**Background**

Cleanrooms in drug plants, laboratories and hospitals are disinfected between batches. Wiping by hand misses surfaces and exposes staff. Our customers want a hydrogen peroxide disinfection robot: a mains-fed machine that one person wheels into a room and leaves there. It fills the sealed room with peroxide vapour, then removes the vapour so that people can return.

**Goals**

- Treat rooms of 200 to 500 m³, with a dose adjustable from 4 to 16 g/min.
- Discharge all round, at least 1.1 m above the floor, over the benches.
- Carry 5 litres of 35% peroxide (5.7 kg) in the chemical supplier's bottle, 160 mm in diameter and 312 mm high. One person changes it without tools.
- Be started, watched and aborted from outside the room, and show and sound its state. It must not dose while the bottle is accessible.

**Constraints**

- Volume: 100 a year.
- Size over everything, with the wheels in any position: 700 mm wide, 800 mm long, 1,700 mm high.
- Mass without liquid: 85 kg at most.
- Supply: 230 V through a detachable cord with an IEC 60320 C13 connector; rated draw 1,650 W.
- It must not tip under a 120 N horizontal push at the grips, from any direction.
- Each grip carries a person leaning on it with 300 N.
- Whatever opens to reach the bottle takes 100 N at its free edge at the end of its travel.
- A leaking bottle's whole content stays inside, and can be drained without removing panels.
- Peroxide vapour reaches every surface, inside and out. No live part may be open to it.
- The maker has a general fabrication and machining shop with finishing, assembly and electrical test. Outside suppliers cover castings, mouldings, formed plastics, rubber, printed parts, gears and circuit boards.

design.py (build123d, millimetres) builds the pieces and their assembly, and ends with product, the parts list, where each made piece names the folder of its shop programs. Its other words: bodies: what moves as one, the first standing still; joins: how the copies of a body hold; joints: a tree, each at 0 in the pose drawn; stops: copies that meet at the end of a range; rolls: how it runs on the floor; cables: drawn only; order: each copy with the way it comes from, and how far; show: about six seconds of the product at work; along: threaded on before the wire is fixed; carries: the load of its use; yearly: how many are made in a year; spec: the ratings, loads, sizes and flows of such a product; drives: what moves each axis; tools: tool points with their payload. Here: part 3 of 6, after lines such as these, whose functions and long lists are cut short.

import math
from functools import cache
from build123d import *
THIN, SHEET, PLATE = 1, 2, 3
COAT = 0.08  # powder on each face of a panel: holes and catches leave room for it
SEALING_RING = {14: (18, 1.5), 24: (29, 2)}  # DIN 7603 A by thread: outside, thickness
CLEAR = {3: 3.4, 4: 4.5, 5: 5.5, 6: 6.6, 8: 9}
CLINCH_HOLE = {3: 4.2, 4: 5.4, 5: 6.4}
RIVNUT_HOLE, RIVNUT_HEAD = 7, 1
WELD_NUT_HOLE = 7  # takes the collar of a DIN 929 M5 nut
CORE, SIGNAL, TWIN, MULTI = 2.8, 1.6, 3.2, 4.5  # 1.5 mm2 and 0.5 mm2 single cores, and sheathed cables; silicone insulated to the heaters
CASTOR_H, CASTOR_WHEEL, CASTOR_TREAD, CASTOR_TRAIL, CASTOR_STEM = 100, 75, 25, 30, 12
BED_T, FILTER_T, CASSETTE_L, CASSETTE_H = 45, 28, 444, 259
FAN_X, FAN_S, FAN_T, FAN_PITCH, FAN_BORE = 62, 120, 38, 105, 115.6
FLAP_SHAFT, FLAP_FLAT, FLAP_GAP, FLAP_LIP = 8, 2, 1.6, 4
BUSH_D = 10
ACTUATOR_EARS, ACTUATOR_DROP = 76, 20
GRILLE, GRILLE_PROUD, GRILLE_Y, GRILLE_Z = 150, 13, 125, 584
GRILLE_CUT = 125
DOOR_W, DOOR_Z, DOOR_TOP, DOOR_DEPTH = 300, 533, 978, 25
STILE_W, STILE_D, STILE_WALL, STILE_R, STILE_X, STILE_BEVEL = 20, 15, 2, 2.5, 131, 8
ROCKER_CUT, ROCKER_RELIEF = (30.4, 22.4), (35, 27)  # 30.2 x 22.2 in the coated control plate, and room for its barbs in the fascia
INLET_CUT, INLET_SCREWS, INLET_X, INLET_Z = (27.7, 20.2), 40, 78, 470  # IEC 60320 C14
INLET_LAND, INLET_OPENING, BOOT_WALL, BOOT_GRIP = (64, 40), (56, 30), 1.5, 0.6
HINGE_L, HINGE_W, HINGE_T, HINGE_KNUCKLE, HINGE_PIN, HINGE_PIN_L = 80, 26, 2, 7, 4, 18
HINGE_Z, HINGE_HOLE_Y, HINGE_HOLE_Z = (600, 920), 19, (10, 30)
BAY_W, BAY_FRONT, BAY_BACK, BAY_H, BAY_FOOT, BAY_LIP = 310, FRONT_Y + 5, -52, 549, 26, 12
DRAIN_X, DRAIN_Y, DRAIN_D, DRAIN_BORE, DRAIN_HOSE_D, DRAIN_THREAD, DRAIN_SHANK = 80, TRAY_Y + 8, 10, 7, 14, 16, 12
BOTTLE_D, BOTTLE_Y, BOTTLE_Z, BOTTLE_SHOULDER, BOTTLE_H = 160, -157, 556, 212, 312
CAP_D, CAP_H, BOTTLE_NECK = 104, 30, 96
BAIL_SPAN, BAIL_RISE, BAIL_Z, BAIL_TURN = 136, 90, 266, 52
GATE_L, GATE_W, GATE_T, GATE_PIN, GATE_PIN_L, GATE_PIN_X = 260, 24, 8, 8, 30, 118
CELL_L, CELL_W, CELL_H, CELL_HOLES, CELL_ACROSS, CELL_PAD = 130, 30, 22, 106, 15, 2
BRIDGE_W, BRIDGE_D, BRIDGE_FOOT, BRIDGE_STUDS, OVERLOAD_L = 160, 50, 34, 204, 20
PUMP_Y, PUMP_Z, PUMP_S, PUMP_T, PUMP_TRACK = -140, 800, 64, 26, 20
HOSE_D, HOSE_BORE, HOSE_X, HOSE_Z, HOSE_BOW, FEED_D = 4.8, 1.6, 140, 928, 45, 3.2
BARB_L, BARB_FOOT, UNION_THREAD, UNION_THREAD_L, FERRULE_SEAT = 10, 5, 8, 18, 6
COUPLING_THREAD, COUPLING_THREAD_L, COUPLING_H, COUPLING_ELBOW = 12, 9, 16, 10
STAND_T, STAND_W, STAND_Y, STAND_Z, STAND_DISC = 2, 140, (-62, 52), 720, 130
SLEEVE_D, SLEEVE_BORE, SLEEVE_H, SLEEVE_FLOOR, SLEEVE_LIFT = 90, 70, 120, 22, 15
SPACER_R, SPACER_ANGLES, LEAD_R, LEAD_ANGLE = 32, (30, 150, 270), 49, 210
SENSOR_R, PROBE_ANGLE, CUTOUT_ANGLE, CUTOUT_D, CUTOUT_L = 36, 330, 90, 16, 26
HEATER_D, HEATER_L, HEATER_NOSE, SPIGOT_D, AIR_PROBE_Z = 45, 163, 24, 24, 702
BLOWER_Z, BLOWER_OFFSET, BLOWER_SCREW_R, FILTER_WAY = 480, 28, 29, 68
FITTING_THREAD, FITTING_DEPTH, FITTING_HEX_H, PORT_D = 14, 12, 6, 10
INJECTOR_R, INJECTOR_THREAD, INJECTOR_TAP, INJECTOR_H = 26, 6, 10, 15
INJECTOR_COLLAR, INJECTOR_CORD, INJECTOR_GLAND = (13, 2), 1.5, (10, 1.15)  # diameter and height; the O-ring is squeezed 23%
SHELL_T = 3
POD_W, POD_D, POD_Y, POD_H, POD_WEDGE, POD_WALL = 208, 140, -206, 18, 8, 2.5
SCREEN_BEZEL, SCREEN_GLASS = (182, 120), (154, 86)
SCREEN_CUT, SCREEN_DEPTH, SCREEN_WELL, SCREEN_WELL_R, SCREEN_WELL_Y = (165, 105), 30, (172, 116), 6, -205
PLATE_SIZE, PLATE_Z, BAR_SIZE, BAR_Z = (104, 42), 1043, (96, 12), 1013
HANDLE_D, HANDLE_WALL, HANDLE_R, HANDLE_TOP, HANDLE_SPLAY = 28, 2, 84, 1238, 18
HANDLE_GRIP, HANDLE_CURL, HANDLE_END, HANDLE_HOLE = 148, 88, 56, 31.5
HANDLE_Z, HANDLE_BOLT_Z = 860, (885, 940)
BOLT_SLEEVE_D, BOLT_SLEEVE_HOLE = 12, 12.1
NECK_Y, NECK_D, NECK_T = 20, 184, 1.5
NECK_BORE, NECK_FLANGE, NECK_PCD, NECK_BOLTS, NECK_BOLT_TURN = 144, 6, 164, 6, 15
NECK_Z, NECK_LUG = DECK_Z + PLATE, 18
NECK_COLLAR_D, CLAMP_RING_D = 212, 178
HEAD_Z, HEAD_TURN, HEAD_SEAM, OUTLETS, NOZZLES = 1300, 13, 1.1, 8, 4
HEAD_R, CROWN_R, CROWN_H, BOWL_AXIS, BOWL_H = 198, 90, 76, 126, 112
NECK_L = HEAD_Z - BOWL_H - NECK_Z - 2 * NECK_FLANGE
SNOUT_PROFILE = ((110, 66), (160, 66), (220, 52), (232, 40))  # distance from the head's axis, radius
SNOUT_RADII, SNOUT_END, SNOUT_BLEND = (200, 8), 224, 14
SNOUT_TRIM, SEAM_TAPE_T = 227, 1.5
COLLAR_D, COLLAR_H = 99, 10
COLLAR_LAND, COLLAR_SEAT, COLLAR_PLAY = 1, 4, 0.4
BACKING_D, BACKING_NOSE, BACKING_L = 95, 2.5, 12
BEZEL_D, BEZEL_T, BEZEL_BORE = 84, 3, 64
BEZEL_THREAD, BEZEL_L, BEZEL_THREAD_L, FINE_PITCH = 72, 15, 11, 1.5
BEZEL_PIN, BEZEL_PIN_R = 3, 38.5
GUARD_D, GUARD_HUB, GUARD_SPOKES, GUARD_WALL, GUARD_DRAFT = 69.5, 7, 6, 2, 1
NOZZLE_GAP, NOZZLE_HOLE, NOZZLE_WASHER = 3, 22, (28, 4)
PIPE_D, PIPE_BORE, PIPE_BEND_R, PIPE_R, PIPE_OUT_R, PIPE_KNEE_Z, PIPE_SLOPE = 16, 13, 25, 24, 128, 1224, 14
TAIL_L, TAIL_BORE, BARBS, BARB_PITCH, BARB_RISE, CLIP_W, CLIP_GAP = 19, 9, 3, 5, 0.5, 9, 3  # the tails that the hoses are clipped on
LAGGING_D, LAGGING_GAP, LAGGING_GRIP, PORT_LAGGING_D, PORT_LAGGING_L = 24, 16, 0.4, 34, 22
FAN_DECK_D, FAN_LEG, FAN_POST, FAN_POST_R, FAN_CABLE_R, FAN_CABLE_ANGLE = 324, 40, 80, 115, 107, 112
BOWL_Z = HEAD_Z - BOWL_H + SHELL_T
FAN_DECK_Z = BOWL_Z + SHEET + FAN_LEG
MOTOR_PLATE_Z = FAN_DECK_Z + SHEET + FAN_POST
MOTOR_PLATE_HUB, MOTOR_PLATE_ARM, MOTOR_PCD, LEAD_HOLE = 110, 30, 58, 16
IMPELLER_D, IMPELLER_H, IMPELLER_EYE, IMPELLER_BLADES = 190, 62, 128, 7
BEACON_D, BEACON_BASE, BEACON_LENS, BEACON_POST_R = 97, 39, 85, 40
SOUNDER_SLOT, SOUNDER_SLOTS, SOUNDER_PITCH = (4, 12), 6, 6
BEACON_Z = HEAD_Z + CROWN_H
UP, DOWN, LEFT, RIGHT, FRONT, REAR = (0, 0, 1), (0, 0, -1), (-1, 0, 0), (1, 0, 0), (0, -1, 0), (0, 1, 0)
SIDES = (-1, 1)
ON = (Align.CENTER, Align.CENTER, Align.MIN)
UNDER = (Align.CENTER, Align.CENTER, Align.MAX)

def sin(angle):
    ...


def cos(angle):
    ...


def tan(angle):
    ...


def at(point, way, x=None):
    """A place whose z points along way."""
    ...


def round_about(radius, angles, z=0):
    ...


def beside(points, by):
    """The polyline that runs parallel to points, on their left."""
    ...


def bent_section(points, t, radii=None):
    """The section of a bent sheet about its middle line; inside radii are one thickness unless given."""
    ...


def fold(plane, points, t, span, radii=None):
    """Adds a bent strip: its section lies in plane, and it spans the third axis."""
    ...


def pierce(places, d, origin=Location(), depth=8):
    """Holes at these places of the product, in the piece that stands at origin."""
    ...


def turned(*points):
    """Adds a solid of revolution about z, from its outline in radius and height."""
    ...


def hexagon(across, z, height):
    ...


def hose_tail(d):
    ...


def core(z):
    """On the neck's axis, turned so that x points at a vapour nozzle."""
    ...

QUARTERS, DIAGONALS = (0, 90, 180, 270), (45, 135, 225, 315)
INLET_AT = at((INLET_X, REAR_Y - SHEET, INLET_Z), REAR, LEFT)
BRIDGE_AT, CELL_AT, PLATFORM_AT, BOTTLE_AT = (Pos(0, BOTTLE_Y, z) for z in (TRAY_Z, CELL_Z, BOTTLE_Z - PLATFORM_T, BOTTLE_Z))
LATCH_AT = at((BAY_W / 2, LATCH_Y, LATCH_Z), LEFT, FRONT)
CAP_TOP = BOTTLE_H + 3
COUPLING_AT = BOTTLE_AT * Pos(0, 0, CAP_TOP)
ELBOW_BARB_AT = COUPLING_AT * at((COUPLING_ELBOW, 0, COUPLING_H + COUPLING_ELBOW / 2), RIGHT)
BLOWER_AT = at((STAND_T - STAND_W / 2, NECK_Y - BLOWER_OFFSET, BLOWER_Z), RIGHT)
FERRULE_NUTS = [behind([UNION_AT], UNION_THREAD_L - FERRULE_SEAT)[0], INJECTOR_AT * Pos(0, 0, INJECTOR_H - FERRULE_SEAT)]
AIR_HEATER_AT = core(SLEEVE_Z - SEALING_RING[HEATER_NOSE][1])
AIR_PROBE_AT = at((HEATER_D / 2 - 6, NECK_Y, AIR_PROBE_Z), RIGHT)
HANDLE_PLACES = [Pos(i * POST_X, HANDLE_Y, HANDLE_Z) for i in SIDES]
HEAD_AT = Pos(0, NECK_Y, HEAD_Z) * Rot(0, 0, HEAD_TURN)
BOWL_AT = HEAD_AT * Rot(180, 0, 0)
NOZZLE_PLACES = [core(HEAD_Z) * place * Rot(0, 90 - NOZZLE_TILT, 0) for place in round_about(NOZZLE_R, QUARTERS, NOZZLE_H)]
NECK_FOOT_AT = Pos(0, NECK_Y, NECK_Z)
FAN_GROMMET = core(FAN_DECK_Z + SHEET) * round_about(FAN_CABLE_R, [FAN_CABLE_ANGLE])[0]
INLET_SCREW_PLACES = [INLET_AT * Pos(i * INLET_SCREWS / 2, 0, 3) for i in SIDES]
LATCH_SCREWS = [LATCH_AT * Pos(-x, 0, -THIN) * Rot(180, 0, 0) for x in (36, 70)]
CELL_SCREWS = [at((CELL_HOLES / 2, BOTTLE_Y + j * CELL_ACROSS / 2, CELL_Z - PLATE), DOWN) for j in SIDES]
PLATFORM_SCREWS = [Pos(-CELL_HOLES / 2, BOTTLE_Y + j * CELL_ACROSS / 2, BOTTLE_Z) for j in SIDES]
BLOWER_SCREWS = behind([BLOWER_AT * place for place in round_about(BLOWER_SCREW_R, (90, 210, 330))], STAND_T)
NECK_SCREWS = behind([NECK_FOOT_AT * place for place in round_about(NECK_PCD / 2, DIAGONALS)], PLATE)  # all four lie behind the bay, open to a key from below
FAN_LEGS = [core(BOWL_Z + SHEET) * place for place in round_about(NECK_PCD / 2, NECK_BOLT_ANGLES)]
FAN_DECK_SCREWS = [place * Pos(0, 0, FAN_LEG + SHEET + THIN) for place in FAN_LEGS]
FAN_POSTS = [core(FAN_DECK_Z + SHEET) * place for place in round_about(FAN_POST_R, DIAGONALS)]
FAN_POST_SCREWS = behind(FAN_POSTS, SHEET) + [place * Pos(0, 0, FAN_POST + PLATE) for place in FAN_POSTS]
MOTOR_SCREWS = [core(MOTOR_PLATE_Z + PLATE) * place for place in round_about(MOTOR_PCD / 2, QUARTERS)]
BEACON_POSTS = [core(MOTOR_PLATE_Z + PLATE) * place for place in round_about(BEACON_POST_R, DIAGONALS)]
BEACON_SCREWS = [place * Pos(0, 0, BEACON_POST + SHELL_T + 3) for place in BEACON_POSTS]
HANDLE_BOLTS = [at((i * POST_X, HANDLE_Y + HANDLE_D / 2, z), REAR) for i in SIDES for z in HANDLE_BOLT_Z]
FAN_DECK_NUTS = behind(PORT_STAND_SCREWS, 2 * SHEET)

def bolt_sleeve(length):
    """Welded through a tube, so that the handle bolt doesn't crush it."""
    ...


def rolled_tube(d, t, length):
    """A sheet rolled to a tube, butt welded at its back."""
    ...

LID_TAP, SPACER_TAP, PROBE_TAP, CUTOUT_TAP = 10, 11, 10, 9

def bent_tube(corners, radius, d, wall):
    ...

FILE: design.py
def handle_corners():
    """The right handle rises, sweeps back and outward as the grip, and curls in behind the head."""
    top, curl = HANDLE_TOP - HANDLE_Z, HANDLE_R * tan(HANDLE_CURL / 2)
    grip = Vector(sin(HANDLE_SPLAY), cos(HANDLE_SPLAY)) * (HANDLE_R + HANDLE_GRIP + curl)
    end = grip + Vector(sin(HANDLE_SPLAY - HANDLE_CURL), cos(HANDLE_SPLAY - HANDLE_CURL)) * (curl + HANDLE_END)
    return [(0, 0, 0), (0, 0, top), (grip.X, grip.Y, top), (end.X, end.Y, top)]


def make_right_handle():
    with BuildPart() as handle:
        bent_tube(handle_corners(), HANDLE_R, HANDLE_D, HANDLE_WALL)
        pierce(HANDLE_BOLTS, BOLT_SLEEVE_HOLE, HANDLE_PLACES[1], HANDLE_D + 4)
    return handle.part


def make_handle_sleeve():
    with BuildPart() as sleeve:
        bolt_sleeve(HANDLE_D)
    return sleeve.part


def make_left_handle():
    with BuildPart() as handle:
        add(make_right_handle())
        mirror(about=Plane.YZ, mode=Mode.REPLACE)
    return handle.part


# ================================================================ neck and head
def make_neck():
    with BuildPart() as neck:
        rolled_tube(NECK_D, NECK_T, NECK_L)
    return neck.part


def neck_ring(d, t, hole):
    with BuildSketch() as ring:
        Circle(d / 2)
        Circle(NECK_BORE / 2, mode=Mode.SUBTRACT)
        with PolarLocations(NECK_PCD / 2, NECK_BOLTS, NECK_BOLT_TURN):
            Circle(hole / 2, mode=Mode.SUBTRACT)
    extrude(ring.sketch, t)


def make_neck_flange():
    with BuildPart() as flange:
        neck_ring(NECK_D, NECK_FLANGE, 6)
    return flange.part


def make_neck_foot():
    """With its four screws out, and the hoses and the head's plug off, neck and head lift out of the top cover as one."""
    with BuildPart() as foot:
        with BuildSketch() as ring:
            Circle(NECK_D / 2)
            Circle(NECK_PCD / 2, mode=Mode.SUBTRACT)
            with PolarLocations(NECK_PCD / 2, len(DIAGONALS), DIAGONALS[0]):
                Circle(NECK_LUG / 2)
            fillet([v for v in ring.vertices() if abs(Vector(v).length - NECK_PCD / 2) < 0.01 and abs(v.Y) > NECK_LUG], 5)
        extrude(amount=NECK_FLANGE)
        pierce(NECK_SCREWS, 6, NECK_FOOT_AT, PLATE + NECK_FLANGE)
    return foot.part


def make_clamp_ring():
    """Spreads the fan legs' grip over the lower shell's floor."""
    with BuildPart() as ring:
        neck_ring(CLAMP_RING_D, SHEET, CLEAR[6])
    return ring.part


def make_neck_collar():
    with BuildPart() as collar:
        with BuildSketch():
            Circle(NECK_COLLAR_D / 2)
            Circle(NECK_D / 2 + 0.5, mode=Mode.SUBTRACT)
        extrude(amount=PLATE)
    return collar.part


def snout_section(inset):
    """Half of a snout's section, along x."""
    with BuildSketch() as section:
        with BuildLine():
            side = FilletPolyline(*beside(SNOUT_PROFILE, -inset), radius=[r - inset for r in SNOUT_RADII])
            Polyline(side @ 1, ((side @ 1).X + 4, 0), ((side @ 0).X, 0), side @ 0)
        make_face()
    return section.sketch


def nose_radius(z, inset=0):
    """Of the snout's 45 degree nose, at z from an outlet's origin; with inset, of its inside."""
    return sum(SNOUT_PROFILE[-1]) - SNOUT_END - z - inset * math.sqrt(2)


def head_body(upper, inset):
    """Half of the head as a solid, from the outlets' level to the crown or to the neck; with inset, its inside."""
    with BuildPart() as snout:
        revolve(snout_section(inset), Axis.X, 180)
    with BuildPart() as body:
        with BuildSketch(Plane.XZ.rotated((0, 0, 180 / OUTLETS))):
            with BuildLine():
                if upper:
                    dome = EllipticalCenterArc((CROWN_R, 0), HEAD_R - CROWN_R - inset, CROWN_H - inset, arc_size=90)
                else:
                    dome = EllipticalCenterArc((0, 0), HEAD_R - inset, BOWL_AXIS - inset, arc_size=math.degrees(math.asin((BOWL_H - inset) / (BOWL_AXIS - inset))))
                Polyline(dome @ 1, (0, (dome @ 1).Y), (0, 0), dome @ 0)
            make_face()
        revolve()
        with PolarLocations(0, OUTLETS):
            add(snout.part)
        fillet([e for e in body.edges().filter_by(GeomType.BSPLINE) if (e @ 0.5).Z > 1], SNOUT_BLEND + inset)
    return body.part


def head_shell(upper):
    add(head_body(upper, 0))
    add(head_body(upper, SHELL_T), mode=Mode.SUBTRACT)
    with BuildSketch(Plane.XY.offset(HEAD_SEAM / 2)) as trim:
        RegularPolygon(SNOUT_TRIM, OUTLETS, major_radius=False, rotation=180 / OUTLETS)
    extrude(trim.sketch, BOWL_AXIS, mode=Mode.INTERSECT)


def make_upper_shell():
    with BuildPart() as shell:
        head_shell(True)
        pierce([place * Pos(0, 0, 3) for place in NOZZLE_PLACES], NOZZLE_HOLE, HEAD_AT, 12)
        pierce(BEACON_SCREWS, CLEAR[5], HEAD_AT)
        pierce([core(BEACON_Z)], LEAD_HOLE, HEAD_AT)
    return shell.part


def make_lower_shell():
    with BuildPart() as shell:
        head_shell(False)
        pierce([core(BOWL_Z)], NECK_BORE, BOWL_AT)
        pierce(FAN_LEGS, 7, BOWL_AT)
    return shell.part


def make_seam_tape():
    """Foam tape on the lower shell's rim from one snout to the next, squeezed by a quarter."""
    with BuildSketch() as strip:
        for inset, mode in ((0.2, Mode.ADD), (SHELL_T + 0.2, Mode.SUBTRACT)):
            with BuildSketch(mode=mode) as outline:
                Circle(HEAD_R - inset)
                with PolarLocations(0, OUTLETS):
                    add(snout_section(inset))
                    add(Rot(180, 0, 0) * snout_section(inset))
                fillet([v for v in outline.vertices() if abs(Vector(v).length - HEAD_R + inset) < 0.01], SNOUT_BLEND + inset)
        reach, turn = SNOUT_PROFILE[2][0] - 1, 360 / OUTLETS
        Polygon((0, 0), (reach, 0), (reach, reach * tan(turn / 2)), (reach * cos(turn), reach * sin(turn)), align=None, mode=Mode.INTERSECT)
    with BuildPart() as tape:
        extrude(strip.sketch, SEAM_TAPE_T)
    return tape.part


def make_backing_ring():
    """Cemented into the lower shell's snout and tapped M72 x 1.5; the lips of both shells lie on its cone."""
    back, shoulder = BACKING_NOSE - BACKING_L, nose_radius(0, SHELL_T) - BACKING_D / 2
    with BuildPart() as ring:
        turned((BEZEL_THREAD / 2, back), (BACKING_D / 2, back), (BACKING_D / 2, shoulder), (nose_radius(BACKING_NOSE, SHELL_T), BACKING_NOSE), (BEZEL_THREAD / 2, BACKING_NOSE))
    return ring.part


COLLAR_BORE, COLLAR_BACK = BEZEL_THREAD + COLLAR_PLAY, nose_radius(0) - COLLAR_D / 2 + COLLAR_LAND


def make_outlet_collar():
    """Its hollow cone draws the lips of both shells together, on to the backing ring."""
    with BuildPart() as collar:
        turned((nose_radius(COLLAR_BACK), COLLAR_BACK), (COLLAR_D / 2, COLLAR_BACK), (COLLAR_D / 2, COLLAR_H), (COLLAR_BORE / 2, COLLAR_H),
               (COLLAR_BORE / 2, COLLAR_SEAT), (nose_radius(COLLAR_SEAT), COLLAR_SEAT))
        chamfer(collar.edges().group_by(Axis.Z)[-1].sort_by(SortBy.RADIUS)[-1], 2)
    return collar.part


BEZEL_PINS = round_about(BEZEL_PIN_R, QUARTERS[::2], BEZEL_T)


def make_outlet_bezel():
    """The screw of the outlet's clamp, M72 x 1.5; it goes in dry, with a pin spanner, to 3 N m."""
    with BuildPart() as bezel:
        Cylinder(BEZEL_D / 2, BEZEL_T, align=ON)
        Cylinder(BEZEL_THREAD / 2, BEZEL_L, align=UNDER)
        chamfer(bezel.edges().sort_by(Axis.Z)[0], 1)
        Cylinder(BEZEL_BORE / 2, 3 * BEZEL_L, mode=Mode.SUBTRACT)
        chamfer(bezel.edges().group_by(Axis.Z)[-1], 1)
        pierce(BEZEL_PINS, BEZEL_PIN, depth=BEZEL_T)
    return bezel.part


GUARD_H, GUARD_FLANGE = GUARD_WALL + BEZEL_L + 1, GUARD_WALL


def drafted_ring(radius, wall):
    lean = GUARD_H * tan(GUARD_DRAFT)
    turned((radius - wall, 0), (radius, 0), (radius - lean, GUARD_H), (radius - wall + lean, GUARD_H))


def make_outlet_guard():
    """Rings and spokes straighten the jet and keep fingers from the impeller; its flange is bonded to the bezel's end."""
    rim, lean = BEZEL_BORE / 2 - 0.3, GUARD_H * tan(GUARD_DRAFT)
    with BuildPart() as guard:
        Cylinder(GUARD_D / 2, GUARD_FLANGE, align=ON)
        Cylinder(rim - 1, GUARD_FLANGE, align=ON, mode=Mode.SUBTRACT)
        drafted_ring(rim, GUARD_WALL)
        drafted_ring((rim + GUARD_HUB) / 2, GUARD_WALL)
        with BuildSketch(Plane.YZ.offset(GUARD_HUB - 1)):
            Trapezoid(GUARD_WALL - 0.4, GUARD_H - 3, 90 - GUARD_DRAFT, align=(Align.CENTER, Align.MIN))
        spoke = extrude(amount=rim - GUARD_HUB, mode=Mode.PRIVATE)
        with PolarLocations(0, GUARD_SPOKES):
            add(spoke)
        turned((GUARD_HUB - GUARD_WALL, 0), (GUARD_HUB, 0), (GUARD_HUB - lean, GUARD_H), (0, GUARD_H), (0, GUARD_H - GUARD_WALL), (GUARD_HUB - GUARD_WALL - lean, GUARD_H - GUARD_WALL))
    return guard.part


def make_fan_deck():
    """Parts the fan's suction side from the ring of outlets, and carries the nozzle stands."""
    with BuildPart() as deck:
        with BuildSketch():
            Circle(FAN_DECK_D / 2)
            Circle(NECK_BORE / 2, mode=Mode.SUBTRACT)
            with PolarLocations(PIPE_OUT_R - 3, NOZZLES):
                SlotOverall(LAGGING_D + 6, LAGGING_D + 1, mode=Mode.SUBTRACT)
        extrude(amount=SHEET)
        pierce(FAN_DECK_SCREWS + FAN_POSTS, CLEAR[6], core(FAN_DECK_Z))
        pierce(FAN_DECK_NUTS, CLINCH_HOLE[5], core(FAN_DECK_Z))
        pierce([FAN_GROMMET], 20, core(FAN_DECK_Z))
    return deck.part

def make_motor_plate():
    with BuildPart() as plate:
        with BuildSketch():
            Circle(MOTOR_PLATE_HUB / 2)
            for angle in DIAGONALS[:2]:
                SlotCenterToCenter(2 * FAN_POST_R, MOTOR_PLATE_ARM, rotation=angle)
            Circle(LEAD_HOLE / 2, mode=Mode.SUBTRACT)
        extrude(amount=PLATE)
        pierce(FAN_POST_SCREWS, CLEAR[6], core(MOTOR_PLATE_Z))
        pierce(MOTOR_SCREWS, CLEAR[4], core(MOTOR_PLATE_Z))
        pierce(BEACON_POSTS, CLINCH_HOLE[4], core(MOTOR_PLATE_Z))
    return plate.part


# ================================================================ standard fasteners
KEY = {3: 2, 4: 2.5, 5: 3, 6: 4}


def shank(d, length):
    turned((0, 0), (0, -length), (0.4 * d, -length), (d / 2, 0.1 * d - length), (d / 2, 0))


@cache
def make_button_screw(d, length):
    head, tall = {3: (5.7, 1.65), 4: (7.6, 2.2), 5: (9.5, 2.75), 6: (10.5, 3.3)}[d]
    with BuildPart() as screw:
        with BuildSketch(Plane.XZ):
            with BuildLine():
                rim = Polyline((0.42 * d, tall), (0, tall), (0, 0), (head / 2, 0), (head / 2, 0.15 * tall))
                RadiusArc(rim @ 0, rim @ 1, 0.6 * head)
            make_face()
        revolve()
        shank(d, length)
        add(hexagon(KEY[d], 0.45 * tall, tall), mode=Mode.SUBTRACT)
    return screw.part


@cache
def make_cap_screw(d, length):
    head, key = {4: (7, 3), 5: (8.5, 4), 6: (10, 5), 8: (13, 6)}[d]
    with BuildPart() as screw:
        Cylinder(head / 2, d, align=ON)
        chamfer(screw.edges().sort_by(Axis.Z)[-1], 0.08 * d)
        shank(d, length)
        add(hexagon(key, 0.45 * d, d), mode=Mode.SUBTRACT)
    return screw.part


def make_countersunk_screw(d, length):
    with BuildPart() as screw:
        turned((0, 0), (0, -0.62 * d), (d / 2, -0.62 * d), (1.12 * d, 0))
        shank(d, length)
        add(hexagon(KEY[d], -0.4 * d, d), mode=Mode.SUBTRACT)
    return screw.part


def make_set_screw():
    with BuildPart() as screw:
        shank(6, OVERLOAD_L)
        add(hexagon(3, -3, 3), mode=Mode.SUBTRACT)
    return screw.part


def make_tapping_screw(d, length):
    with BuildPart() as screw:
        turned((0, -length), (0.1 * d, -length), (d / 2, 0.8 * d - length), (d / 2, 0), (0.95 * d, 0), (0.95 * d, 0.48 * d), (0.63 * d, 0.83 * d), (0, 0.83 * d))
        with Locations((0, 0, 0.83 * d)):
            Box(d, 0.2 * d, 0.8 * d, mode=Mode.SUBTRACT)
            Box(0.2 * d, d, 0.8 * d, mode=Mode.SUBTRACT)
    return screw.part


@cache
def make_lock_nut(d):
    across, metal, tall = {3: (5.5, 2.4, 4), 4: (7, 3.2, 5), 5: (8, 4.7, 6.2), 8: (13, 6.8, 9.2)}[d]
    with BuildPart() as nut:
        add(hexagon(across, 0, metal))
        Cylinder(0.46 * across, tall, align=ON)
        Cylinder(d / 2, tall, align=ON, mode=Mode.SUBTRACT)
    return nut.part


@cache
def make_clinch_nut(d):
    with BuildPart() as nut:
        Cylinder({4: 7.9, 5: 8.7}[d] / 2, 2, align=ON)
        Cylinder(CLINCH_HOLE[d] / 2, 0.9, align=UNDER)
        Cylinder(d / 2, 10, mode=Mode.SUBTRACT)
    return nut.part


def make_clinch_stud(d, length):
    with BuildPart() as stud:
        Cylinder(d / 2, length, align=ON)
        chamfer(stud.edges().sort_by(Axis.Z)[-1], 0.12 * d)
    return stud.part


def make_clinch_standoff(d, outside, length):
    with BuildPart() as standoff:
        Cylinder(outside / 2, length, align=ON)
        Cylinder(d / 2, length, align=ON, mode=Mode.SUBTRACT)
    return standoff.part


def make_rivet_nut():
    with BuildPart() as nut:
        turned((2.8, RIVNUT_HEAD), (2.8, -6.5), (2.5, -6.5), (2.5, -12), (3.45, -12), (3.45, 0), (5, 0), (5, RIVNUT_HEAD))
    return nut.part


def make_hexagon_post(d, across, length, stud=0):
    with BuildPart() as post:
        add(hexagon(across, 0, length))
        pierce([Pos(0, 0, length)] + ([] if stud else [at((0, 0, 0), DOWN)]), d, depth=14)
        if stud:
            shank(d, stud)
    return post.part


def make_ring(outside, bore, length):
    """Spacers, sleeves and hose: plain tubes."""
    with BuildPart() as ring:
        Cylinder(outside / 2, length, align=ON)
        Cylinder(bore / 2, length, align=ON, mode=Mode.SUBTRACT)
    return ring.part


def make_sealing_ring(d):
    return make_ring(SEALING_RING[d][0], d + 0.2, SEALING_RING[d][1])


def make_panel_nut(d, across, tall):
    with BuildPart() as nut:
        add(hexagon(across, 0, tall))
        Cylinder(d / 2, tall, align=ON, mode=Mode.SUBTRACT)
    return nut.part


def make_weld_nut():
    with BuildPart() as nut:
        add(hexagon(10, 0, 4))
        Cylinder(WELD_NUT_HOLE / 2 - 0.1, 0.7, align=UNDER)
        Cylinder(5 / 2, 10, mode=Mode.SUBTRACT)
    return nut.part


def make_gate_pin():
    with BuildPart() as pin:
        Cylinder(GATE_PIN / 2, GATE_PIN_L, align=ON)
        chamfer(pin.edges().sort_by(Axis.Z)[-1], 1)
    return pin.part


def make_grommet(hole, bore, panel):
    with BuildPart() as grommet:
        r = hole / 2
        turned((bore / 2, 2), (bore / 2, -panel - 2), (r - 0.5, -panel - 2), (r + 1.2, -panel), (r, -panel), (r, 0), (r + 2, 0), (r + 1, 2))
    return grommet.part


def make_handle_plug():
    with BuildPart() as plug:
        Cylinder(HANDLE_D / 2, 8, align=ON)
        fillet(plug.edges().sort_by(Axis.Z)[-1], 7)
        Cylinder(HANDLE_D / 2 - HANDLE_WALL - 0.2, 13, align=UNDER)
        Cylinder(HANDLE_D / 2 - HANDLE_WALL - 2, 13, align=UNDER, mode=Mode.SUBTRACT)
    return plug.part


def make_flanged_bush():
    with BuildPart() as bush:
        turned((FLAP_SHAFT / 2, 1), (FLAP_SHAFT / 2, -4.5), (BUSH_D / 2 - 0.4, -4.5), (BUSH_D / 2, -3.7), (BUSH_D / 2, 0), (7.5, 0), (7.5, 1))
    return bush.part


def make_o_ring(inside, cord):
    with BuildPart() as seal:
        Torus((inside + cord) / 2, cord / 2)
    return seal.part


def make_hose_clip(d, width):
    """A band with its worm housing."""
    worm = 0.45 * width
    with BuildPart() as clip:
        Cylinder(d / 2 + 0.7, width, align=ON)
        with Locations((0, d / 2 + 0.8 * worm, width / 2)):
            Cylinder(worm, 2 * width, rotation=(0, 90, 0))
        Cylinder(d / 2, width, align=ON, mode=Mode.SUBTRACT)
    return clip.part


def make_earth_tag():
    with BuildPart() as tag:
        with BuildSketch():
            Circle(5)
            Rectangle(18, 5, align=(Align.MAX, Align.CENTER))
            Circle(2.65, mode=Mode.SUBTRACT)
        extrude(amount=THIN)
    return tag.part


# ================================================================ castors and door fittings
CASTOR_AXLE = (CASTOR_TRAIL, 0, CASTOR_WHEEL / 2 - CASTOR_H)


def make_castor_head():
    with BuildPart() as head:
        Cylinder(22, 5, align=UNDER)
        fillet(head.edges().sort_by(Axis.Z)[-1], 2.5)
        Cylinder(6, 9.9, align=UNDER)
        with Locations((0, 0, -7.9)):
            Cylinder(8.5, 2, align=UNDER)  # the king pin's riveted end
        Cylinder(CASTOR_STEM / 2, 25, align=ON)
        chamfer(head.edges().sort_by(Axis.Z)[-1], 1)
    return head.part


def make_castor_fork():
    top, t, hub, axle = -5.2, 2.5, 29, CASTOR_AXLE[2]
    with BuildPart() as fork:
        with BuildSketch(Plane.XY.offset(top)):
            Circle(22)
            Rectangle(31, hub + 2 * t)
        extrude(amount=-t)
        for side in SIDES:
            with BuildSketch(Plane.XZ.offset(side * (hub + t) / 2)):
                Polygon((-15.5, top), (-15.5, top - t), (CASTOR_TRAIL - 8.5, axle - 6), (CASTOR_TRAIL + 10, axle + 2.5), (15.5, top), align=None)
                with Locations((CASTOR_TRAIL, axle)):
                    Circle(10.5)
            extrude(amount=t / 2, both=True)
        with BuildSketch(Plane.XZ):  # the brake pedal, drawn released and as one with the fork
            with Locations((CASTOR_TRAIL, axle)):
                Circle(CASTOR_WHEEL / 2 + 4.5)
                Circle(CASTOR_WHEEL / 2 + 2, mode=Mode.SUBTRACT)
                with Locations((0, CASTOR_WHEEL / 2)):
                    Rectangle(40.5, 22.5, mode=Mode.INTERSECT)
            with Locations((79.5, axle + 33)):
                Rectangle(31, 3, align=(Align.MAX, Align.MIN))
        extrude(amount=hub / 2, both=True)
        with Locations(Location(CASTOR_AXLE, (90, 0, 0))):
            Cylinder(6.8, hub + 2 * t + 6.4)
            Cylinder(6.8, hub, mode=Mode.SUBTRACT)
            Cylinder(4, hub)
        Cylinder(6.1, 16, mode=Mode.SUBTRACT)
    return fork.part


def make_castor_wheel():
    with BuildPart() as wheel:
        with Locations(Location(CASTOR_AXLE, (90, 0, 0))):
            Cylinder(CASTOR_WHEEL / 2, CASTOR_TREAD)
            fillet(wheel.edges().filter_by(GeomType.CIRCLE), 5)
            Cylinder(28, CASTOR_TREAD, mode=Mode.SUBTRACT)
            Cylinder(28, CASTOR_TREAD / 2)
            Cylinder(9.2, 28.6)
            Cylinder(4.1, 30, mode=Mode.SUBTRACT)
    return wheel.part


def hinge_leaf(side):
    """A flag on its knuckle: the bay's lies below the joint, the door's above."""
    gap, align = (BAY_W - DOOR_W) / 4, Align.MIN if side > 0 else Align.MAX
    with Locations((side * (gap - HINGE_T / 2), 0, side * 0.5)):
        Box(HINGE_T, HINGE_W, HINGE_L / 2 - 0.5, align=(Align.CENTER, Align.MIN, align))
    Cylinder(HINGE_KNUCKLE / 2, HINGE_L / 2, align=(Align.CENTER, Align.CENTER, align))
    pierce([at((side * gap, HINGE_HOLE_Y, side * z), (side, 0, 0)) for z in HINGE_HOLE_Z], CLEAR[4], depth=HINGE_T)


def make_hinge_bay_leaf():
    with BuildPart() as leaf:
        hinge_leaf(-1)
        Cylinder(HINGE_PIN / 2, HINGE_PIN_L, align=ON)
        chamfer(leaf.edges().sort_by(Axis.Z)[-1], 0.8)
    return leaf.part


def make_hinge_door_leaf():
    with BuildPart() as leaf:
        hinge_leaf(1)
        Cylinder(HINGE_PIN / 2 + 0.05, HINGE_L / 2, align=ON, mode=Mode.SUBTRACT)
    return leaf.part


def make_door_magnet():
    with BuildPart() as magnet:
        Cylinder(4, 3, align=ON)
        chamfer(magnet.edges().filter_by(GeomType.CIRCLE), 0.2)
    return magnet.part


STRIKE_T = 1.2


def make_push_latch():
    with BuildPart() as latch:
        reach = BAY_W / 2 - STILE_X
        with Locations((-53, 0, 0)):
            Box(54, 18, reach + 7, align=ON)
        fillet(latch.edges().filter_by(Axis.X).group_by(Axis.Z)[-1], 5)
        with Locations(at((-STRIKE_T, 0, reach), LEFT)):
            Cylinder(5, 26, align=ON)
        pierce([place * Pos(0, 0, -THIN) for place in LATCH_SCREWS], 3, LATCH_AT)
    return latch.part


def make_latch_strike():
    with BuildPart() as strike:
        Cylinder(6, STRIKE_T, align=ON)
    return strike.part


def make_door_sensor():
    with BuildPart() as sensor:
        turned((0, 2.5), (0, -26), (4, -26), (4, 0), (6, 0), (6, 2.5))
    return sensor.part


def snap_barbs(width, panel, length):
    """A wedge at each side of a body that snaps into a panel."""
    with BuildSketch(Plane.XZ) as barbs:
        Polygon((width / 2 - 0.5, -panel), (width / 2 - 0.5, -panel - 7), (width / 2 + 0.7, -panel), align=None)
        mirror(about=Plane.YZ)
    extrude(barbs.sketch, length / 2, both=True)


def make_side_grille():
    with BuildPart() as grille:
        with BuildSketch():
            RectangleRounded(GRILLE, GRILLE, 6)
        extrude(amount=GRILLE_PROUD)
        fillet(grille.faces().sort_by(Axis.Z)[-1].edges(), 3)
        with BuildSketch():
            RectangleRounded(GRILLE_CUT - 0.5, GRILLE_CUT - 0.5, 3)
        extrude(amount=-16)
        snap_barbs(GRILLE_CUT, SHEET + 2 * COAT, 30)
        Box(GRILLE_CUT - 4, GRILLE_CUT - 4, 40, mode=Mode.SUBTRACT)
        with BuildSketch(Plane.YZ):
            with Locations((0, GRILLE_PROUD / 2 - 0.5)):
                with GridLocations(11, 0, 11, 1):
                    Rectangle(1.5, 14, rotation=42)
        extrude(amount=GRILLE_CUT / 2 - 1, both=True)
    return grille.part


# ================================================================ controls
def push_on_tabs(points, z):
    with Locations([(x, y, z) for x, y in points]):
        Box(0.8, 6.3, 9, align=UNDER)


SWITCH_BODY, SWITCH_TABS = [size - 0.4 for size in ROCKER_CUT], [(x, y) for x in (0, 10) for y in (-5.5, 5.5)]


def make_main_switch():
    with BuildPart() as switch:
        Box(32, 25, 2.2, align=ON)
        fillet(switch.edges().filter_by(Axis.Z), 1)
        Box(*SWITCH_BODY, 17, align=UNDER)
        snap_barbs(ROCKER_CUT[0], THIN + 2 * COAT, 10)
        with BuildSketch(Plane.XZ):
            Polygon((-13.5, 2), (13.5, 2), (13.5, 6), (0, 2.8), (-13.5, 2.6), align=None)
        extrude(amount=10, both=True)
        push_on_tabs(SWITCH_TABS, -17)
    return switch.part


INLET_BODY, INLET_PINS = [size - 0.6 for size in INLET_CUT], [(-7, -2), (7, -2), (0, 2)]


def make_mains_inlet():
    with BuildPart() as inlet:
        with BuildSketch():
            RectangleRounded(31, 24, 2)
            SlotCenterToCenter(INLET_SCREWS, 10)
        extrude(amount=3)
        Box(*INLET_BODY, 16, align=UNDER)
        with Locations([INLET_AT.inverse() * place for place in INLET_SCREW_PLACES]):
            CounterSinkHole(CLEAR[3] / 2, 3.36, counter_sink_angle=90)
        with BuildSketch(Plane.XY.offset(3)):
            Polygon((-12.3, -8.3), (12.3, -8.3), (12.3, 3.3), (7.3, 8.3), (-7.3, 8.3), (-12.3, 3.3), align=None)
        extrude(amount=-16.5, mode=Mode.SUBTRACT)
        with Locations([(x, y, -14) for x, y in INLET_PINS]):
            Box(2, 4, 15.5, align=ON)
        push_on_tabs(INLET_PINS, -15)
    return inlet.part


def make_inlet_boot():
    """It grips the inlet's body and each of the three cores."""
    with BuildPart() as boot:
        with Locations((0, 0, -2 * SHEET)):
            Box(*(size + 2 * BOOT_WALL for size in INLET_BODY), 28, align=UNDER)
            fillet(boot.edges().filter_by(Axis.Z), BOOT_WALL)
            Box(*(size - BOOT_GRIP for size in INLET_BODY), 25, align=UNDER, mode=Mode.SUBTRACT)
        pierce([Pos(x, y, 0) for x, y in INLET_PINS], CORE, depth=32)
    return boot.part


def make_fuse_holder():
    with BuildPart() as holder:
        turned((0, 10), (0, -28), (5, -28), (5, -12), (6.25, -12), (6.25, 0), (8.5, 0), (8.5, 3), (7, 3), (6.5, 10))
        with Locations((0, 0, 10)):
            Box(1.2, 14, 3, mode=Mode.SUBTRACT)
    return holder.part


def make_start_button():
    with BuildPart() as button:
        turned((0, 2.5), (0, -30), (9, -30), (9, -16), (11, -16), (11, 0), (12.5, 0), (12.5, 1), (11, 2.2), (9, 2.2), (9, 1), (8.5, 1), (8.5, 2.5))
        with Locations([(x, 0, -30) for x in (-5.5, 0, 5.5)]):
            Box(0.5, 2.8, 7, align=UNDER)
    return button.part


def make_ready_lamp():
    with BuildPart() as lamp:
        turned((0, 3.8), (0, -26), (8, -26), (8, 0), (9, 0), (9, 1.3), (8.3, 2), (5.25, 2), (5.25, 3), (3.5, 3.8))
    return lamp.part


def make_detector_socket():
    with BuildPart() as socket:
        turned((0, -6), (0, -18), (8, -18), (8, 0), (9.5, 0), (9.5, 2), (8, 2), (8, 7), (6.5, 7), (6.5, -6))
        with PolarLocations(3.8, 4, 45):
            with Locations((0, 0, -6)):
                Cylinder(0.75, 9, align=ON)
    return socket.part


def make_switch_boot():
    """It grips the switch's body, behind the barbs, and each of the four cores."""
    with BuildPart() as boot:
        with Locations((0, 0, -9)):
            Box(*(size + 2 * BOOT_WALL for size in SWITCH_BODY), 22, align=UNDER)
            fillet(boot.edges().filter_by(Axis.Z), BOOT_WALL)
            Box(*(size - BOOT_GRIP for size in SWITCH_BODY), 20, align=UNDER, mode=Mode.SUBTRACT)
        pierce([Pos(x, y, -29) for x, y in SWITCH_TABS], CORE, depth=2)
    return boot.part


# the diameter that each boot grips, its front and back along the control's axis, and its lead
CONTROL_BOOTS = {"fuse": (10, -13, -33, CORE), "start": (18, -18, -39, TWIN), "lamp": (16, -15, -31, TWIN), "socket": (16, -12, -23, TWIN)}


def make_control_boot(name):
    """It grips a round control's body and its lead."""
    d, front, rear, lead = CONTROL_BOOTS[name]
    with BuildPart() as boot:
        with Locations((0, 0, front)):
            Cylinder(d / 2 + BOOT_WALL, front - rear, align=UNDER)
            Cylinder((d - BOOT_GRIP) / 2, front - rear - 2, align=UNDER, mode=Mode.SUBTRACT)
        pierce([Pos(0, 0, rear + 2)], lead, depth=2)
        if name == "fuse":  # its second core leaves sideways
            pierce([at((-d / 2 - BOOT_WALL, 0, -22), LEFT)], CORE, depth=2)
    return boot.part


def make_socket_cap():
    """Pushed over the detector socket's nose while nothing is plugged in. Its strap, looped round the nose behind it, is not drawn"""
    with BuildPart() as cap:
        with Locations((0, 0, 3)):
            Cylinder(8 + BOOT_WALL, 6, align=ON)
            Cylinder(8 - BOOT_GRIP / 2, 4, align=ON, mode=Mode.SUBTRACT)
    return cap.part


def make_stop_button():
    with BuildPart() as body:
        turned((0, 11), (0, -13), (11, -13), (11, 0), (14.75, 0), (14.75, 10), (13.75, 11))
    return body.part


def make_stop_head():
    with BuildPart() as head:
        with Locations((0, 0, 20)):
            Cylinder(20, 19, align=ON)
            fillet(head.edges().sort_by(Axis.Z)[-1], 9.5)
            Cylinder(9, 9, align=UNDER)
    return head.part


def make_stop_contacts():
    with BuildPart() as contacts:
        with Locations((0, 0, -13)):
            Box(29.5, 29.5, 6, align=UNDER)
            with GridLocations(10, 0, 2, 1):
                Box(9.7, 38, 34, align=UNDER)
    return contacts.part


def make_touch_screen():
    with BuildPart() as screen:
        with BuildSketch():
            RectangleRounded(*SCREEN_BEZEL, 4)
        extrude(amount=3)
        with Locations((0, 0, 3)):
            Box(*SCREEN_GLASS, 1, align=UNDER, mode=Mode.SUBTRACT)
        Box(SCREEN_CUT[0] - 1, SCREEN_CUT[1] - 1, 12, align=UNDER)
        Box(SCREEN_CUT[0] - 10, SCREEN_CUT[1] - 24, SCREEN_DEPTH, align=UNDER)
        snap_barbs(SCREEN_CUT[0] - 0.2, POD_WALL, 30)
    return screen.part


def make_screen_glass():
    with BuildPart() as glass:
        with Locations((0, 0, 3)):
            Box(*SCREEN_GLASS, 1, align=UNDER)
    return glass.part


def make_status_bar():
    with BuildPart() as bar:
        with BuildSketch():
            RectangleRounded(*BAR_SIZE, 2)
        extrude(amount=2)
    return bar.part


def beacon_bead(z):
    """The bead over which the lens snaps, in radius and height"""
    bore = BEACON_D / 2 - 2.5
    return (bore, z + 4), (bore + 0.4, z + 4.4), (bore + 0.4, z + 5.5), (bore, z + 7)


def make_beacon_base():
    with BuildPart() as base:
        r = BEACON_D / 2
        turned((LEAD_HOLE / 2, 0), (r, 0), (r, BEACON_BASE), (r - 2.5, BEACON_BASE), *beacon_bead(BEACON_BASE), (r - 2.5, BEACON_BASE + 8), (r - 4, BEACON_BASE + 8), (r - 4, 3),
               (13, 3), (13, 100), (0, 100), (0, 20), (LEAD_HOLE / 2, 20))
        pierce(BEACON_SCREWS, CLEAR[4], core(BEACON_Z))
        with BuildSketch(Plane(core(BEACON_Z).inverse() * at((0, NECK_Y - r + 8, BEACON_Z + BEACON_BASE / 2), FRONT))):  # the sounder's vents
            with GridLocations(SOUNDER_PITCH, 0, SOUNDER_SLOTS, 1):
                RectangleRounded(*SOUNDER_SLOT, 1)
        extrude(amount=10, mode=Mode.SUBTRACT)
    return base.part


def make_beacon_lens():
    with BuildPart() as lens:
        Cylinder(BEACON_D / 2, BEACON_LENS, align=ON)
        fillet(lens.edges().sort_by(Axis.Z)[-1], 6)
        with BuildSketch(Plane.XZ):
            Polygon((0, 0), (BEACON_D / 2 - 2.5, 0), *beacon_bead(0), (BEACON_D / 2 - 2.5, BEACON_LENS - 4), (0, BEACON_LENS - 4), align=None)
        revolve(mode=Mode.SUBTRACT)
    return lens.part


# ================================================================ fans, filters and flap drive
def make_cassette(thick, pleats):
    """A framed bed or pleat pack; the air crosses it along x. Drawn as a block, without the edge gasket that fills its channels"""
    with BuildPart() as cassette:
        Box(thick, CASSETTE_L, CASSETTE_H, align=ON)
        with Locations([(i * thick / 2, 0, CASSETTE_H / 2) for i in SIDES]):
            with GridLocations(0, (CASSETTE_L - 24) / pleats, 1, pleats):
                Box(6, (CASSETTE_L - 24) / pleats - 4, CASSETTE_H - 40, mode=Mode.SUBTRACT)
    return cassette.part


def make_fan_frame():
    with BuildPart() as frame:
        with BuildSketch(Plane.XY, Plane.XY.offset(FAN_T - 5)):
            RectangleRounded(FAN_S, FAN_S, 6)
            with GridLocations(FAN_PITCH, FAN_PITCH, 2, 2):
                Circle(4.3 / 2, mode=Mode.SUBTRACT)
        extrude(amount=5)
        Cylinder(FAN_S / 2 - 0.2, FAN_T, align=ON)
        Cylinder(FAN_BORE / 2, FAN_T, align=ON, mode=Mode.SUBTRACT)
        Cylinder(27, 4.5, align=ON)
        with PolarLocations(0, 2):
            Box(FAN_BORE + 1, 4.6, 4.5, align=ON)
        Box(4.6, FAN_BORE + 1, 4.5, align=ON)
        Cylinder(4, 25, align=ON)
    return frame.part


def make_fan_rotor():
    with BuildPart() as blade:
        for r, lean in ((26, 48), (58, 28)):
            with BuildSketch(Plane((r, 0, 21), (0, cos(lean), sin(lean)), RIGHT)):
                Rectangle(28 / sin(lean), 1.5)
        loft()
        Cylinder(FAN_BORE / 2 - 1.5, FAN_T, align=ON, mode=Mode.INTERSECT)
    with BuildPart() as rotor:
        turned((4.05, 4.9), (27, 4.9), (27, 35), (25, 37.5), (0, 37.5), (0, 25.2), (4.05, 25.2))
        with PolarLocations(0, 5):
            add(blade.part)
    return rotor.part


def make_head_fan_stator():
    with BuildPart() as stator:
        turned((0, 0), (0, -45), (28, -45), (28, -7), (35, -7), (35, 0))
        pierce([place * Pos(0, 0, -PLATE) for place in MOTOR_SCREWS], 4, core(MOTOR_PLATE_Z), 6.5)
    return stator.part


def make_head_fan_impeller():
    """Outer rotor, back plate, backward-curved blades and shroud."""
    r, eye, top = IMPELLER_D / 2, IMPELLER_EYE / 2, -10
    low = top - IMPELLER_H
    with BuildPart() as impeller:
        with BuildSketch(Plane.XY.offset(top - 1)):
            with BuildLine():
                front = ThreePointArc((eye + 2, 0), (76, 27), (68, 64))
                back = ThreePointArc((eye + 4, 0), (78, 27), (69.5, 62))
                Line(front @ 0, back @ 0)
                Line(front @ 1, back @ 1)
            make_face()
        blade = extrude(amount=11 - IMPELLER_H, mode=Mode.PRIVATE)
        turned((28.1, -7.2), (28.1, -45.2), (0, -45.2), (0, -50), (33, -48), (35, top - 2), (r, top - 2), (r, top), (33, top), (33, -7.2))
        turned((eye, low), (eye + 2, low), (eye + 2, low + 9), (r, low + 9), (r, low + 11), (eye, low + 11))
        with PolarLocations(0, IMPELLER_BLADES):
            add(blade)
    return impeller.part


def make_inlet_ring():
    with BuildPart() as ring:
        throat = IMPELLER_EYE / 2 - 3
        with BuildSketch(Plane.XZ):
            add(bent_section([(NECK_D / 2, THIN / 2), (throat, THIN / 2), (throat, 14)], THIN, [10]))
        revolve()
        pierce(FAN_DECK_SCREWS, CLEAR[6], core(FAN_DECK_Z + SHEET))
    return ring.part


def make_flap_actuator():
    with BuildPart() as actuator:
        with BuildSketch():
            with Locations((0, -ACTUATOR_DROP)):
                SlotCenterToCenter(ACTUATOR_EARS, 16)
                with GridLocations(ACTUATOR_EARS, 0, 2, 1):
                    Circle(CLEAR[5] / 2, mode=Mode.SUBTRACT)
        extrude(amount=3)
        with BuildSketch():
            with Locations((0, 15)):
                RectangleRounded(58, 100, 10)
        extrude(amount=38)
        fillet(actuator.faces().sort_by(Axis.Z)[-1].edges(), 3)
        Cylinder(7, 7, align=ON, mode=Mode.SUBTRACT)
        with Locations((0, 0, 7)):
            Cylinder(10.05, 31, align=ON, mode=Mode.SUBTRACT)
    return actuator.part


def d_hole(d, flat, length):
    with BuildSketch() as hole:
        Circle(d / 2)
        split(bisect_by=Plane.XZ.offset(-flat))
    extrude(hole.sketch, length, mode=Mode.SUBTRACT)


def make_actuator_hub():
    with BuildPart() as hub:
        with Locations((0, 0, 9)):
            Cylinder(10, 31, align=ON)
        d_hole(FLAP_SHAFT, FLAP_SHAFT / 2 - FLAP_FLAT, 40)
    return hub.part


BLOWER_MIDDLE = STAND_W / 2 - STAND_T


def make_blower_housing():
    with BuildPart() as housing:
        Cylinder(35, 5, align=ON)
        Cylinder(22.5, BLOWER_MIDDLE, align=ON)
        with Locations((0, 0, BLOWER_MIDDLE)):
            Cylinder(40, 32)
            Cylinder(15, 28, align=ON)
        outlet = Location((BLOWER_OFFSET, 0, BLOWER_MIDDLE), (-90, 0, 0))
        with Locations(outlet * Pos(0, 0, 8)):
            Cylinder(SPIGOT_D / 2, 52, align=ON)
            Cylinder(SPIGOT_D / 2 - 2, 52, align=ON, mode=Mode.SUBTRACT)
        with Locations((0, 0, BLOWER_MIDDLE)):
            Cylinder(38, 27, mode=Mode.SUBTRACT)
            Cylinder(12.5, 28, align=ON, mode=Mode.SUBTRACT)
            Cylinder(2.55, 45, align=UNDER, mode=Mode.SUBTRACT)
        pierce([place * Pos(0, 0, -STAND_T) for place in BLOWER_SCREWS], 4, BLOWER_AT, 5)
    return housing.part


def make_blower_impeller():
    with BuildPart() as impeller:
        with Locations((0, 0, BLOWER_MIDDLE - 12)):
            Cylinder(30, 2, align=ON)
            Cylinder(2.5, 32.8, align=UNDER)
            with PolarLocations(20, 9):
                Box(20, 1.2, 22, rotation=(0, 0, 30), align=ON)
    return impeller.part


def make_carrier_filter():
    with BuildPart() as cartridge:
        turned((14.6, 0), (14.6, 12), (20, 14), (20, 42), (0, 42), (0, 45), (30, 45), (30, 10), (18, 8), (18, 0))
        with Locations((0, 0, 14)):
            with PolarLocations(30, 20):
                Box(12, 3, 28, align=ON, mode=Mode.SUBTRACT)
    return cartridge.part


# ================================================================ heaters, dosing and electrics
def make_air_heater():
    with BuildPart() as heater:
        bore, foot = SPIGOT_D / 2 - 3, -HEATER_L
        turned((bore, foot - 22), (SPIGOT_D / 2, foot - 22), (SPIGOT_D / 2, foot), (HEATER_D / 2, foot), (HEATER_D / 2, 0), (HEATER_NOSE / 2, 0),
               (HEATER_NOSE / 2, SLEEVE_FLOOR - 2), (11, SLEEVE_FLOOR - 2), (11, 60), (bore, 60))
        pierce([AIR_PROBE_AT], 6, AIR_HEATER_AT, PROBE_TAP)
        with Locations(AIR_HEATER_AT.inverse() * AIR_PROBE_AT):
            Cylinder(8, 8, align=ON, mode=Mode.SUBTRACT)  # seat for the probe, past the element
    return heater.part


def make_heating_sleeve():
    with BuildPart() as band:
        Cylinder(SLEEVE_D / 2 + 4, 70, align=ON)
        with Locations(round_about(LEAD_R, [LEAD_ANGLE])):
            Box(6, 16, 70, align=ON)  # clamp and lead exit
        Cylinder(SLEEVE_D / 2, 70, align=ON, mode=Mode.SUBTRACT)
    return band.part


def make_temperature_probe():
    with BuildPart() as probe:
        add(hexagon(8, 0, 6))
        Cylinder(3, 22, align=ON)
        shank(6, PROBE_TAP - 2)
    return probe.part


def make_thermal_cutout():
    """A bimetal disc on an M4 stud; its tabs and reset button stand out under the evaporator's plate."""
    with BuildPart() as cutout:
        add(hexagon(CUTOUT_D - 2, 0, 4))
        with Locations((0, 0, 4)):
            Cylinder(CUTOUT_D / 2, CUTOUT_L - 4, align=ON)
        Cylinder(2, CUTOUT_L + 11, align=ON)
        with Locations([(0, j * 6, CUTOUT_L) for j in SIDES]):
            Box(6.3, 0.8, 9, align=ON)
        shank(4, CUTOUT_TAP - 3)
    return cutout.part


def make_cutout_boot():
    """It grips the cut-out's body and both cores; the reset button is pressed through it."""
    with BuildPart() as boot:
        with Locations((0, 0, CUTOUT_L - 7)):
            Cylinder(CUTOUT_D / 2 + BOOT_WALL, 20, align=ON)
            fillet(boot.edges().sort_by(Axis.Z)[-1], BOOT_WALL)
            Cylinder((CUTOUT_D - BOOT_GRIP) / 2, 18, align=ON, mode=Mode.SUBTRACT)
        pierce([Pos(0, j * 6, CUTOUT_L + 13) for j in SIDES], CORE, depth=2)
    return boot.part


def make_hose_nipple():
    with BuildPart() as nipple:
        add(hexagon(19, 0, FITTING_HEX_H))
        with Locations((0, 0, FITTING_HEX_H)):
            add(hose_tail(PIPE_BORE))
        Cylinder(FITTING_THREAD / 2, FITTING_DEPTH, align=UNDER)
        Cylinder(TAIL_BORE / 2, 60, mode=Mode.SUBTRACT)
    return nipple.part


def make_drip_injector():
    """Its PEEK body keeps the lid's heat from the feed tube and from the peroxide in it. Its collar seats finger-tight over an O-ring, which needs 40 N and no more."""
    with BuildPart() as injector:
        Cylinder(INJECTOR_COLLAR[0] / 2, INJECTOR_COLLAR[1], align=ON)
        add(hexagon(10, INJECTOR_COLLAR[1], BARB_FOOT))
        Cylinder(UNION_THREAD / 2, INJECTOR_H, align=ON)
        Cylinder(INJECTOR_GLAND[0] / 2, INJECTOR_GLAND[1], align=ON, mode=Mode.SUBTRACT)
        Cylinder(INJECTOR_THREAD / 2, INJECTOR_GLAND[1], align=ON)
        Cylinder(INJECTOR_THREAD / 2, INJECTOR_TAP - 1, align=UNDER)
        Cylinder(1.6, 70, align=UNDER)
        Cylinder(HOSE_BORE / 2, 200, mode=Mode.SUBTRACT)
        pierce([Pos(0, 0, INJECTOR_H)], FEED_D, depth=FERRULE_SEAT)
    return injector.part


def make_bulkhead_union():
    with BuildPart() as union:
        add(hexagon(12, 0, BARB_FOOT))
        Cylinder(UNION_THREAD / 2, UNION_THREAD_L, align=UNDER)
        Cylinder(1.1, BARB_FOOT + BARB_L, align=ON)
        Cylinder(0.7, 60, mode=Mode.SUBTRACT)
        pierce([at((0, 0, -UNION_THREAD_L), DOWN)], FEED_D, depth=FERRULE_SEAT)
    return union.part


def make_ferrule_nut():
    """Drawn as one with its ferrule"""
    with BuildPart() as nut:
        add(hexagon(10, 0, FERRULE_SEAT + 5))
        Cylinder(UNION_THREAD / 2, FERRULE_SEAT + 1, align=ON, mode=Mode.SUBTRACT)
        Cylinder(FEED_D / 2, 30, mode=Mode.SUBTRACT)
    return nut.part


def make_coupling_socket():
    """It shuts when its plug is out. Its valve is not drawn"""
    with BuildPart() as socket:
        add(hexagon(17, 0, BARB_FOOT))
        Cylinder(8, COUPLING_H, align=ON)
        with Locations((0, -8, COUPLING_H - 1)):
            Box(9, 7, 8, align=UNDER)  # thumb latch
        Cylinder(COUPLING_THREAD / 2, COUPLING_THREAD_L, align=UNDER)
        Cylinder(1.5, 60, mode=Mode.SUBTRACT)
        pierce([Pos(0, 0, COUPLING_H)], 8, depth=COUPLING_ELBOW + 1)
    return socket.part


def make_drain_stub():
    """Seal welded flush in the tray's floor."""
    with BuildPart() as stub:
        Cylinder(DRAIN_D / 2, DRAIN_SHANK, align=ON)
        with Locations((0, 0, DRAIN_SHANK)):
            add(hose_tail(DRAIN_D))
        Cylinder(DRAIN_BORE / 2, DRAIN_SHANK + TAIL_L, align=ON, mode=Mode.SUBTRACT)
    return stub.part


def make_tray_drain():
    """It looks down from the chassis, behind the front beam, and is shut until a hose is plugged in. Its valve is not drawn"""
    with BuildPart() as socket:
        add(hexagon(22, 0, BARB_FOOT))
        Cylinder(10.5, 36, align=ON)
        with Locations((11, 0, 35)):
            Box(8, 12, 10, align=UNDER)  # thumb latch
        Cylinder(DRAIN_THREAD / 2, DRAIN_SHANK, align=UNDER)
        with Locations(at((0, 0, -DRAIN_SHANK), DOWN)):
            add(hose_tail(DRAIN_D))
        Cylinder(DRAIN_BORE / 2, 72, mode=Mode.SUBTRACT)
        pierce([Pos(0, 0, 36)], 12, depth=18)
    return socket.part


def make_coupling_plug():
    """A valved elbow that swivels in the socket."""
    with BuildPart() as plug:
        with Locations((0, 0, COUPLING_H)):
            Cylinder(6, COUPLING_ELBOW, align=ON)
            Cylinder(4, COUPLING_ELBOW, align=UNDER)
        with Locations(COUPLING_AT.inverse() * ELBOW_BARB_AT):
            Cylinder(3.5, COUPLING_ELBOW, align=UNDER)
            Cylinder(1.1, BARB_L, align=ON)
            Cylinder(0.7, 2 * BARB_L, mode=Mode.SUBTRACT)
        Cylinder(1.5, COUPLING_H + COUPLING_ELBOW - 3, align=ON, mode=Mode.SUBTRACT)
    return plug.part


BAIL_T, BAIL_W, BAIL_PEG = 1.6, 12, 6


def make_bottle_bail():
    """A strap that is sprung over the two pegs on the bottle's shoulder."""
    with BuildPart() as bail:
        half = BAIL_SPAN / 2
        fold(Plane.XZ, [(half, 0), (half, BAIL_RISE), (-half, BAIL_RISE), (-half, 0)], BAIL_T, (-BAIL_W / 2, BAIL_W / 2), [half - 2] * 2)
        with PolarLocations(half, 2):
            Cylinder(BAIL_W / 2, BAIL_T, rotation=(0, 90, 0))
            Cylinder(BAIL_PEG / 2, BAIL_T, rotation=(0, 90, 0), mode=Mode.SUBTRACT)
    return bail.part


def make_bottle():
    r, neck, wall = BOTTLE_D / 2, BOTTLE_NECK / 2, 1.2
    with BuildPart() as bottle:
        with Locations(Location((0, 0, BAIL_Z), (0, 0, BAIL_TURN)) * Rot(0, 90, 0)):
            Cylinder(BAIL_W / 2, BAIL_SPAN - BAIL_T)
            Cylinder(BAIL_PEG / 2, BAIL_SPAN + BAIL_T)
        for inset, mode in ((0, Mode.ADD), (wall, Mode.SUBTRACT)):
            with BuildSketch(Plane.XZ):
                with BuildLine():
                    corners = [(0, 0), (r, 0), (r, BOTTLE_SHOULDER + 20), (neck, BOTTLE_H - CAP_H - 4), (neck, BOTTLE_H)]
                    side = FilletPolyline(*beside(corners, inset), radius=[14 - inset, 60 - inset, 6 + inset])
                    Polyline(side @ 1, (0, BOTTLE_H), side @ 0)
                make_face()
            revolve(mode=mode)
        turned((neck - 4, BOTTLE_H), (neck - 4, BOTTLE_H - 22), (neck, BOTTLE_H - 26), (neck, BOTTLE_H))  # the threaded finish
    return bottle.part


def make_bottle_cap():
    with BuildPart() as cap:
        with Locations((0, 0, CAP_TOP)):
            Cylinder(CAP_D / 2, CAP_H, align=UNDER)
            fillet(cap.edges().sort_by(Axis.Z)[-1], 3)
        Cylinder(BOTTLE_NECK / 2, BOTTLE_H, align=ON, mode=Mode.SUBTRACT)
        turned((0, 5), (3, 5), (3, CAP_TOP - 15), (10, CAP_TOP - 15), (10, CAP_TOP), (0, CAP_TOP))
        Cylinder(1.5, CAP_TOP, align=ON, mode=Mode.SUBTRACT)
        pierce([Pos(0, 0, CAP_TOP)], COUPLING_THREAD, depth=COUPLING_THREAD_L + 2)
        pierce([Pos(-25, 0, CAP_TOP)], 2)  # the vent's liquid-tight membrane is not drawn
    return cap.part


def hose_along(path, d):
    with BuildSketch(Plane(path @ 0, z_dir=path % 0)) as section:
        Circle(d / 2)
        Circle(HOSE_BORE / 2, mode=Mode.SUBTRACT)
    sweep(section.sketch, path)


def make_dosing_tube():
    """The wearing length, changed through the door: from the coupling in a slack bow, round the pump's track, to the union in the bay's back."""
    into, out, start = PUMP_Y - PUMP_TRACK, PUMP_Y + PUMP_TRACK, ELBOW_BARB_AT.position
    with BuildPart() as tube:
        with BuildLine() as path:
            bow = [start, start + (HOSE_BOW, 0, 0), (HOSE_X - HOSE_BOW, BOTTLE_Y + HOSE_BOW, start.Z)]
            suction = FilletPolyline(*bow, (HOSE_X, into, start.Z), (HOSE_X, into, PUMP_Z), radius=20)
            track = ThreePointArc(suction @ 1, (HOSE_X, PUMP_Y, PUMP_Z - PUMP_TRACK), (HOSE_X, out, PUMP_Z))
            FilletPolyline(track @ 1, (HOSE_X, out, HOSE_Z), (HOSE_X, BAY_BACK - BARB_FOOT, HOSE_Z), radius=25)
        hose_along(path.wire(), HOSE_D)
    return tube.part


def make_feed_tube():
    """From the union to the injector, gripped by a ferrule at each end: if the needle blocks, the joint that gives is in the bay, over the tray."""
    start, end = (nut.position for nut in FERRULE_NUTS)
    with BuildPart() as tube:
        with BuildLine() as path:
            FilletPolyline(start, (start.X, end.Y, start.Z), (end.X, end.Y, start.Z), end, radius=25)
        hose_along(path.wire(), FEED_D)
    return tube.part


def make_load_cell():
    with BuildPart() as cell:
        with Locations((0, 0, CELL_PAD)):
            Box(CELL_L, CELL_W, CELL_H, align=ON)
        for side, z in ((1, 0), (-1, CELL_PAD + CELL_H)):
            with Locations((side * CELL_HOLES / 2, 0, z)):
                Box(CELL_L - CELL_HOLES, CELL_W, CELL_PAD, align=ON)
        with BuildSketch(Plane.XZ):
            with Locations((0, CELL_PAD + CELL_H / 2)):
                Rectangle(36, 8)
                with GridLocations(36, 0, 2, 1):
                    Circle(8.5)
        extrude(amount=CELL_W, both=True, mode=Mode.SUBTRACT)
        pierce(CELL_SCREWS + PLATFORM_SCREWS, 6, CELL_AT, CELL_H)
    return cell.part
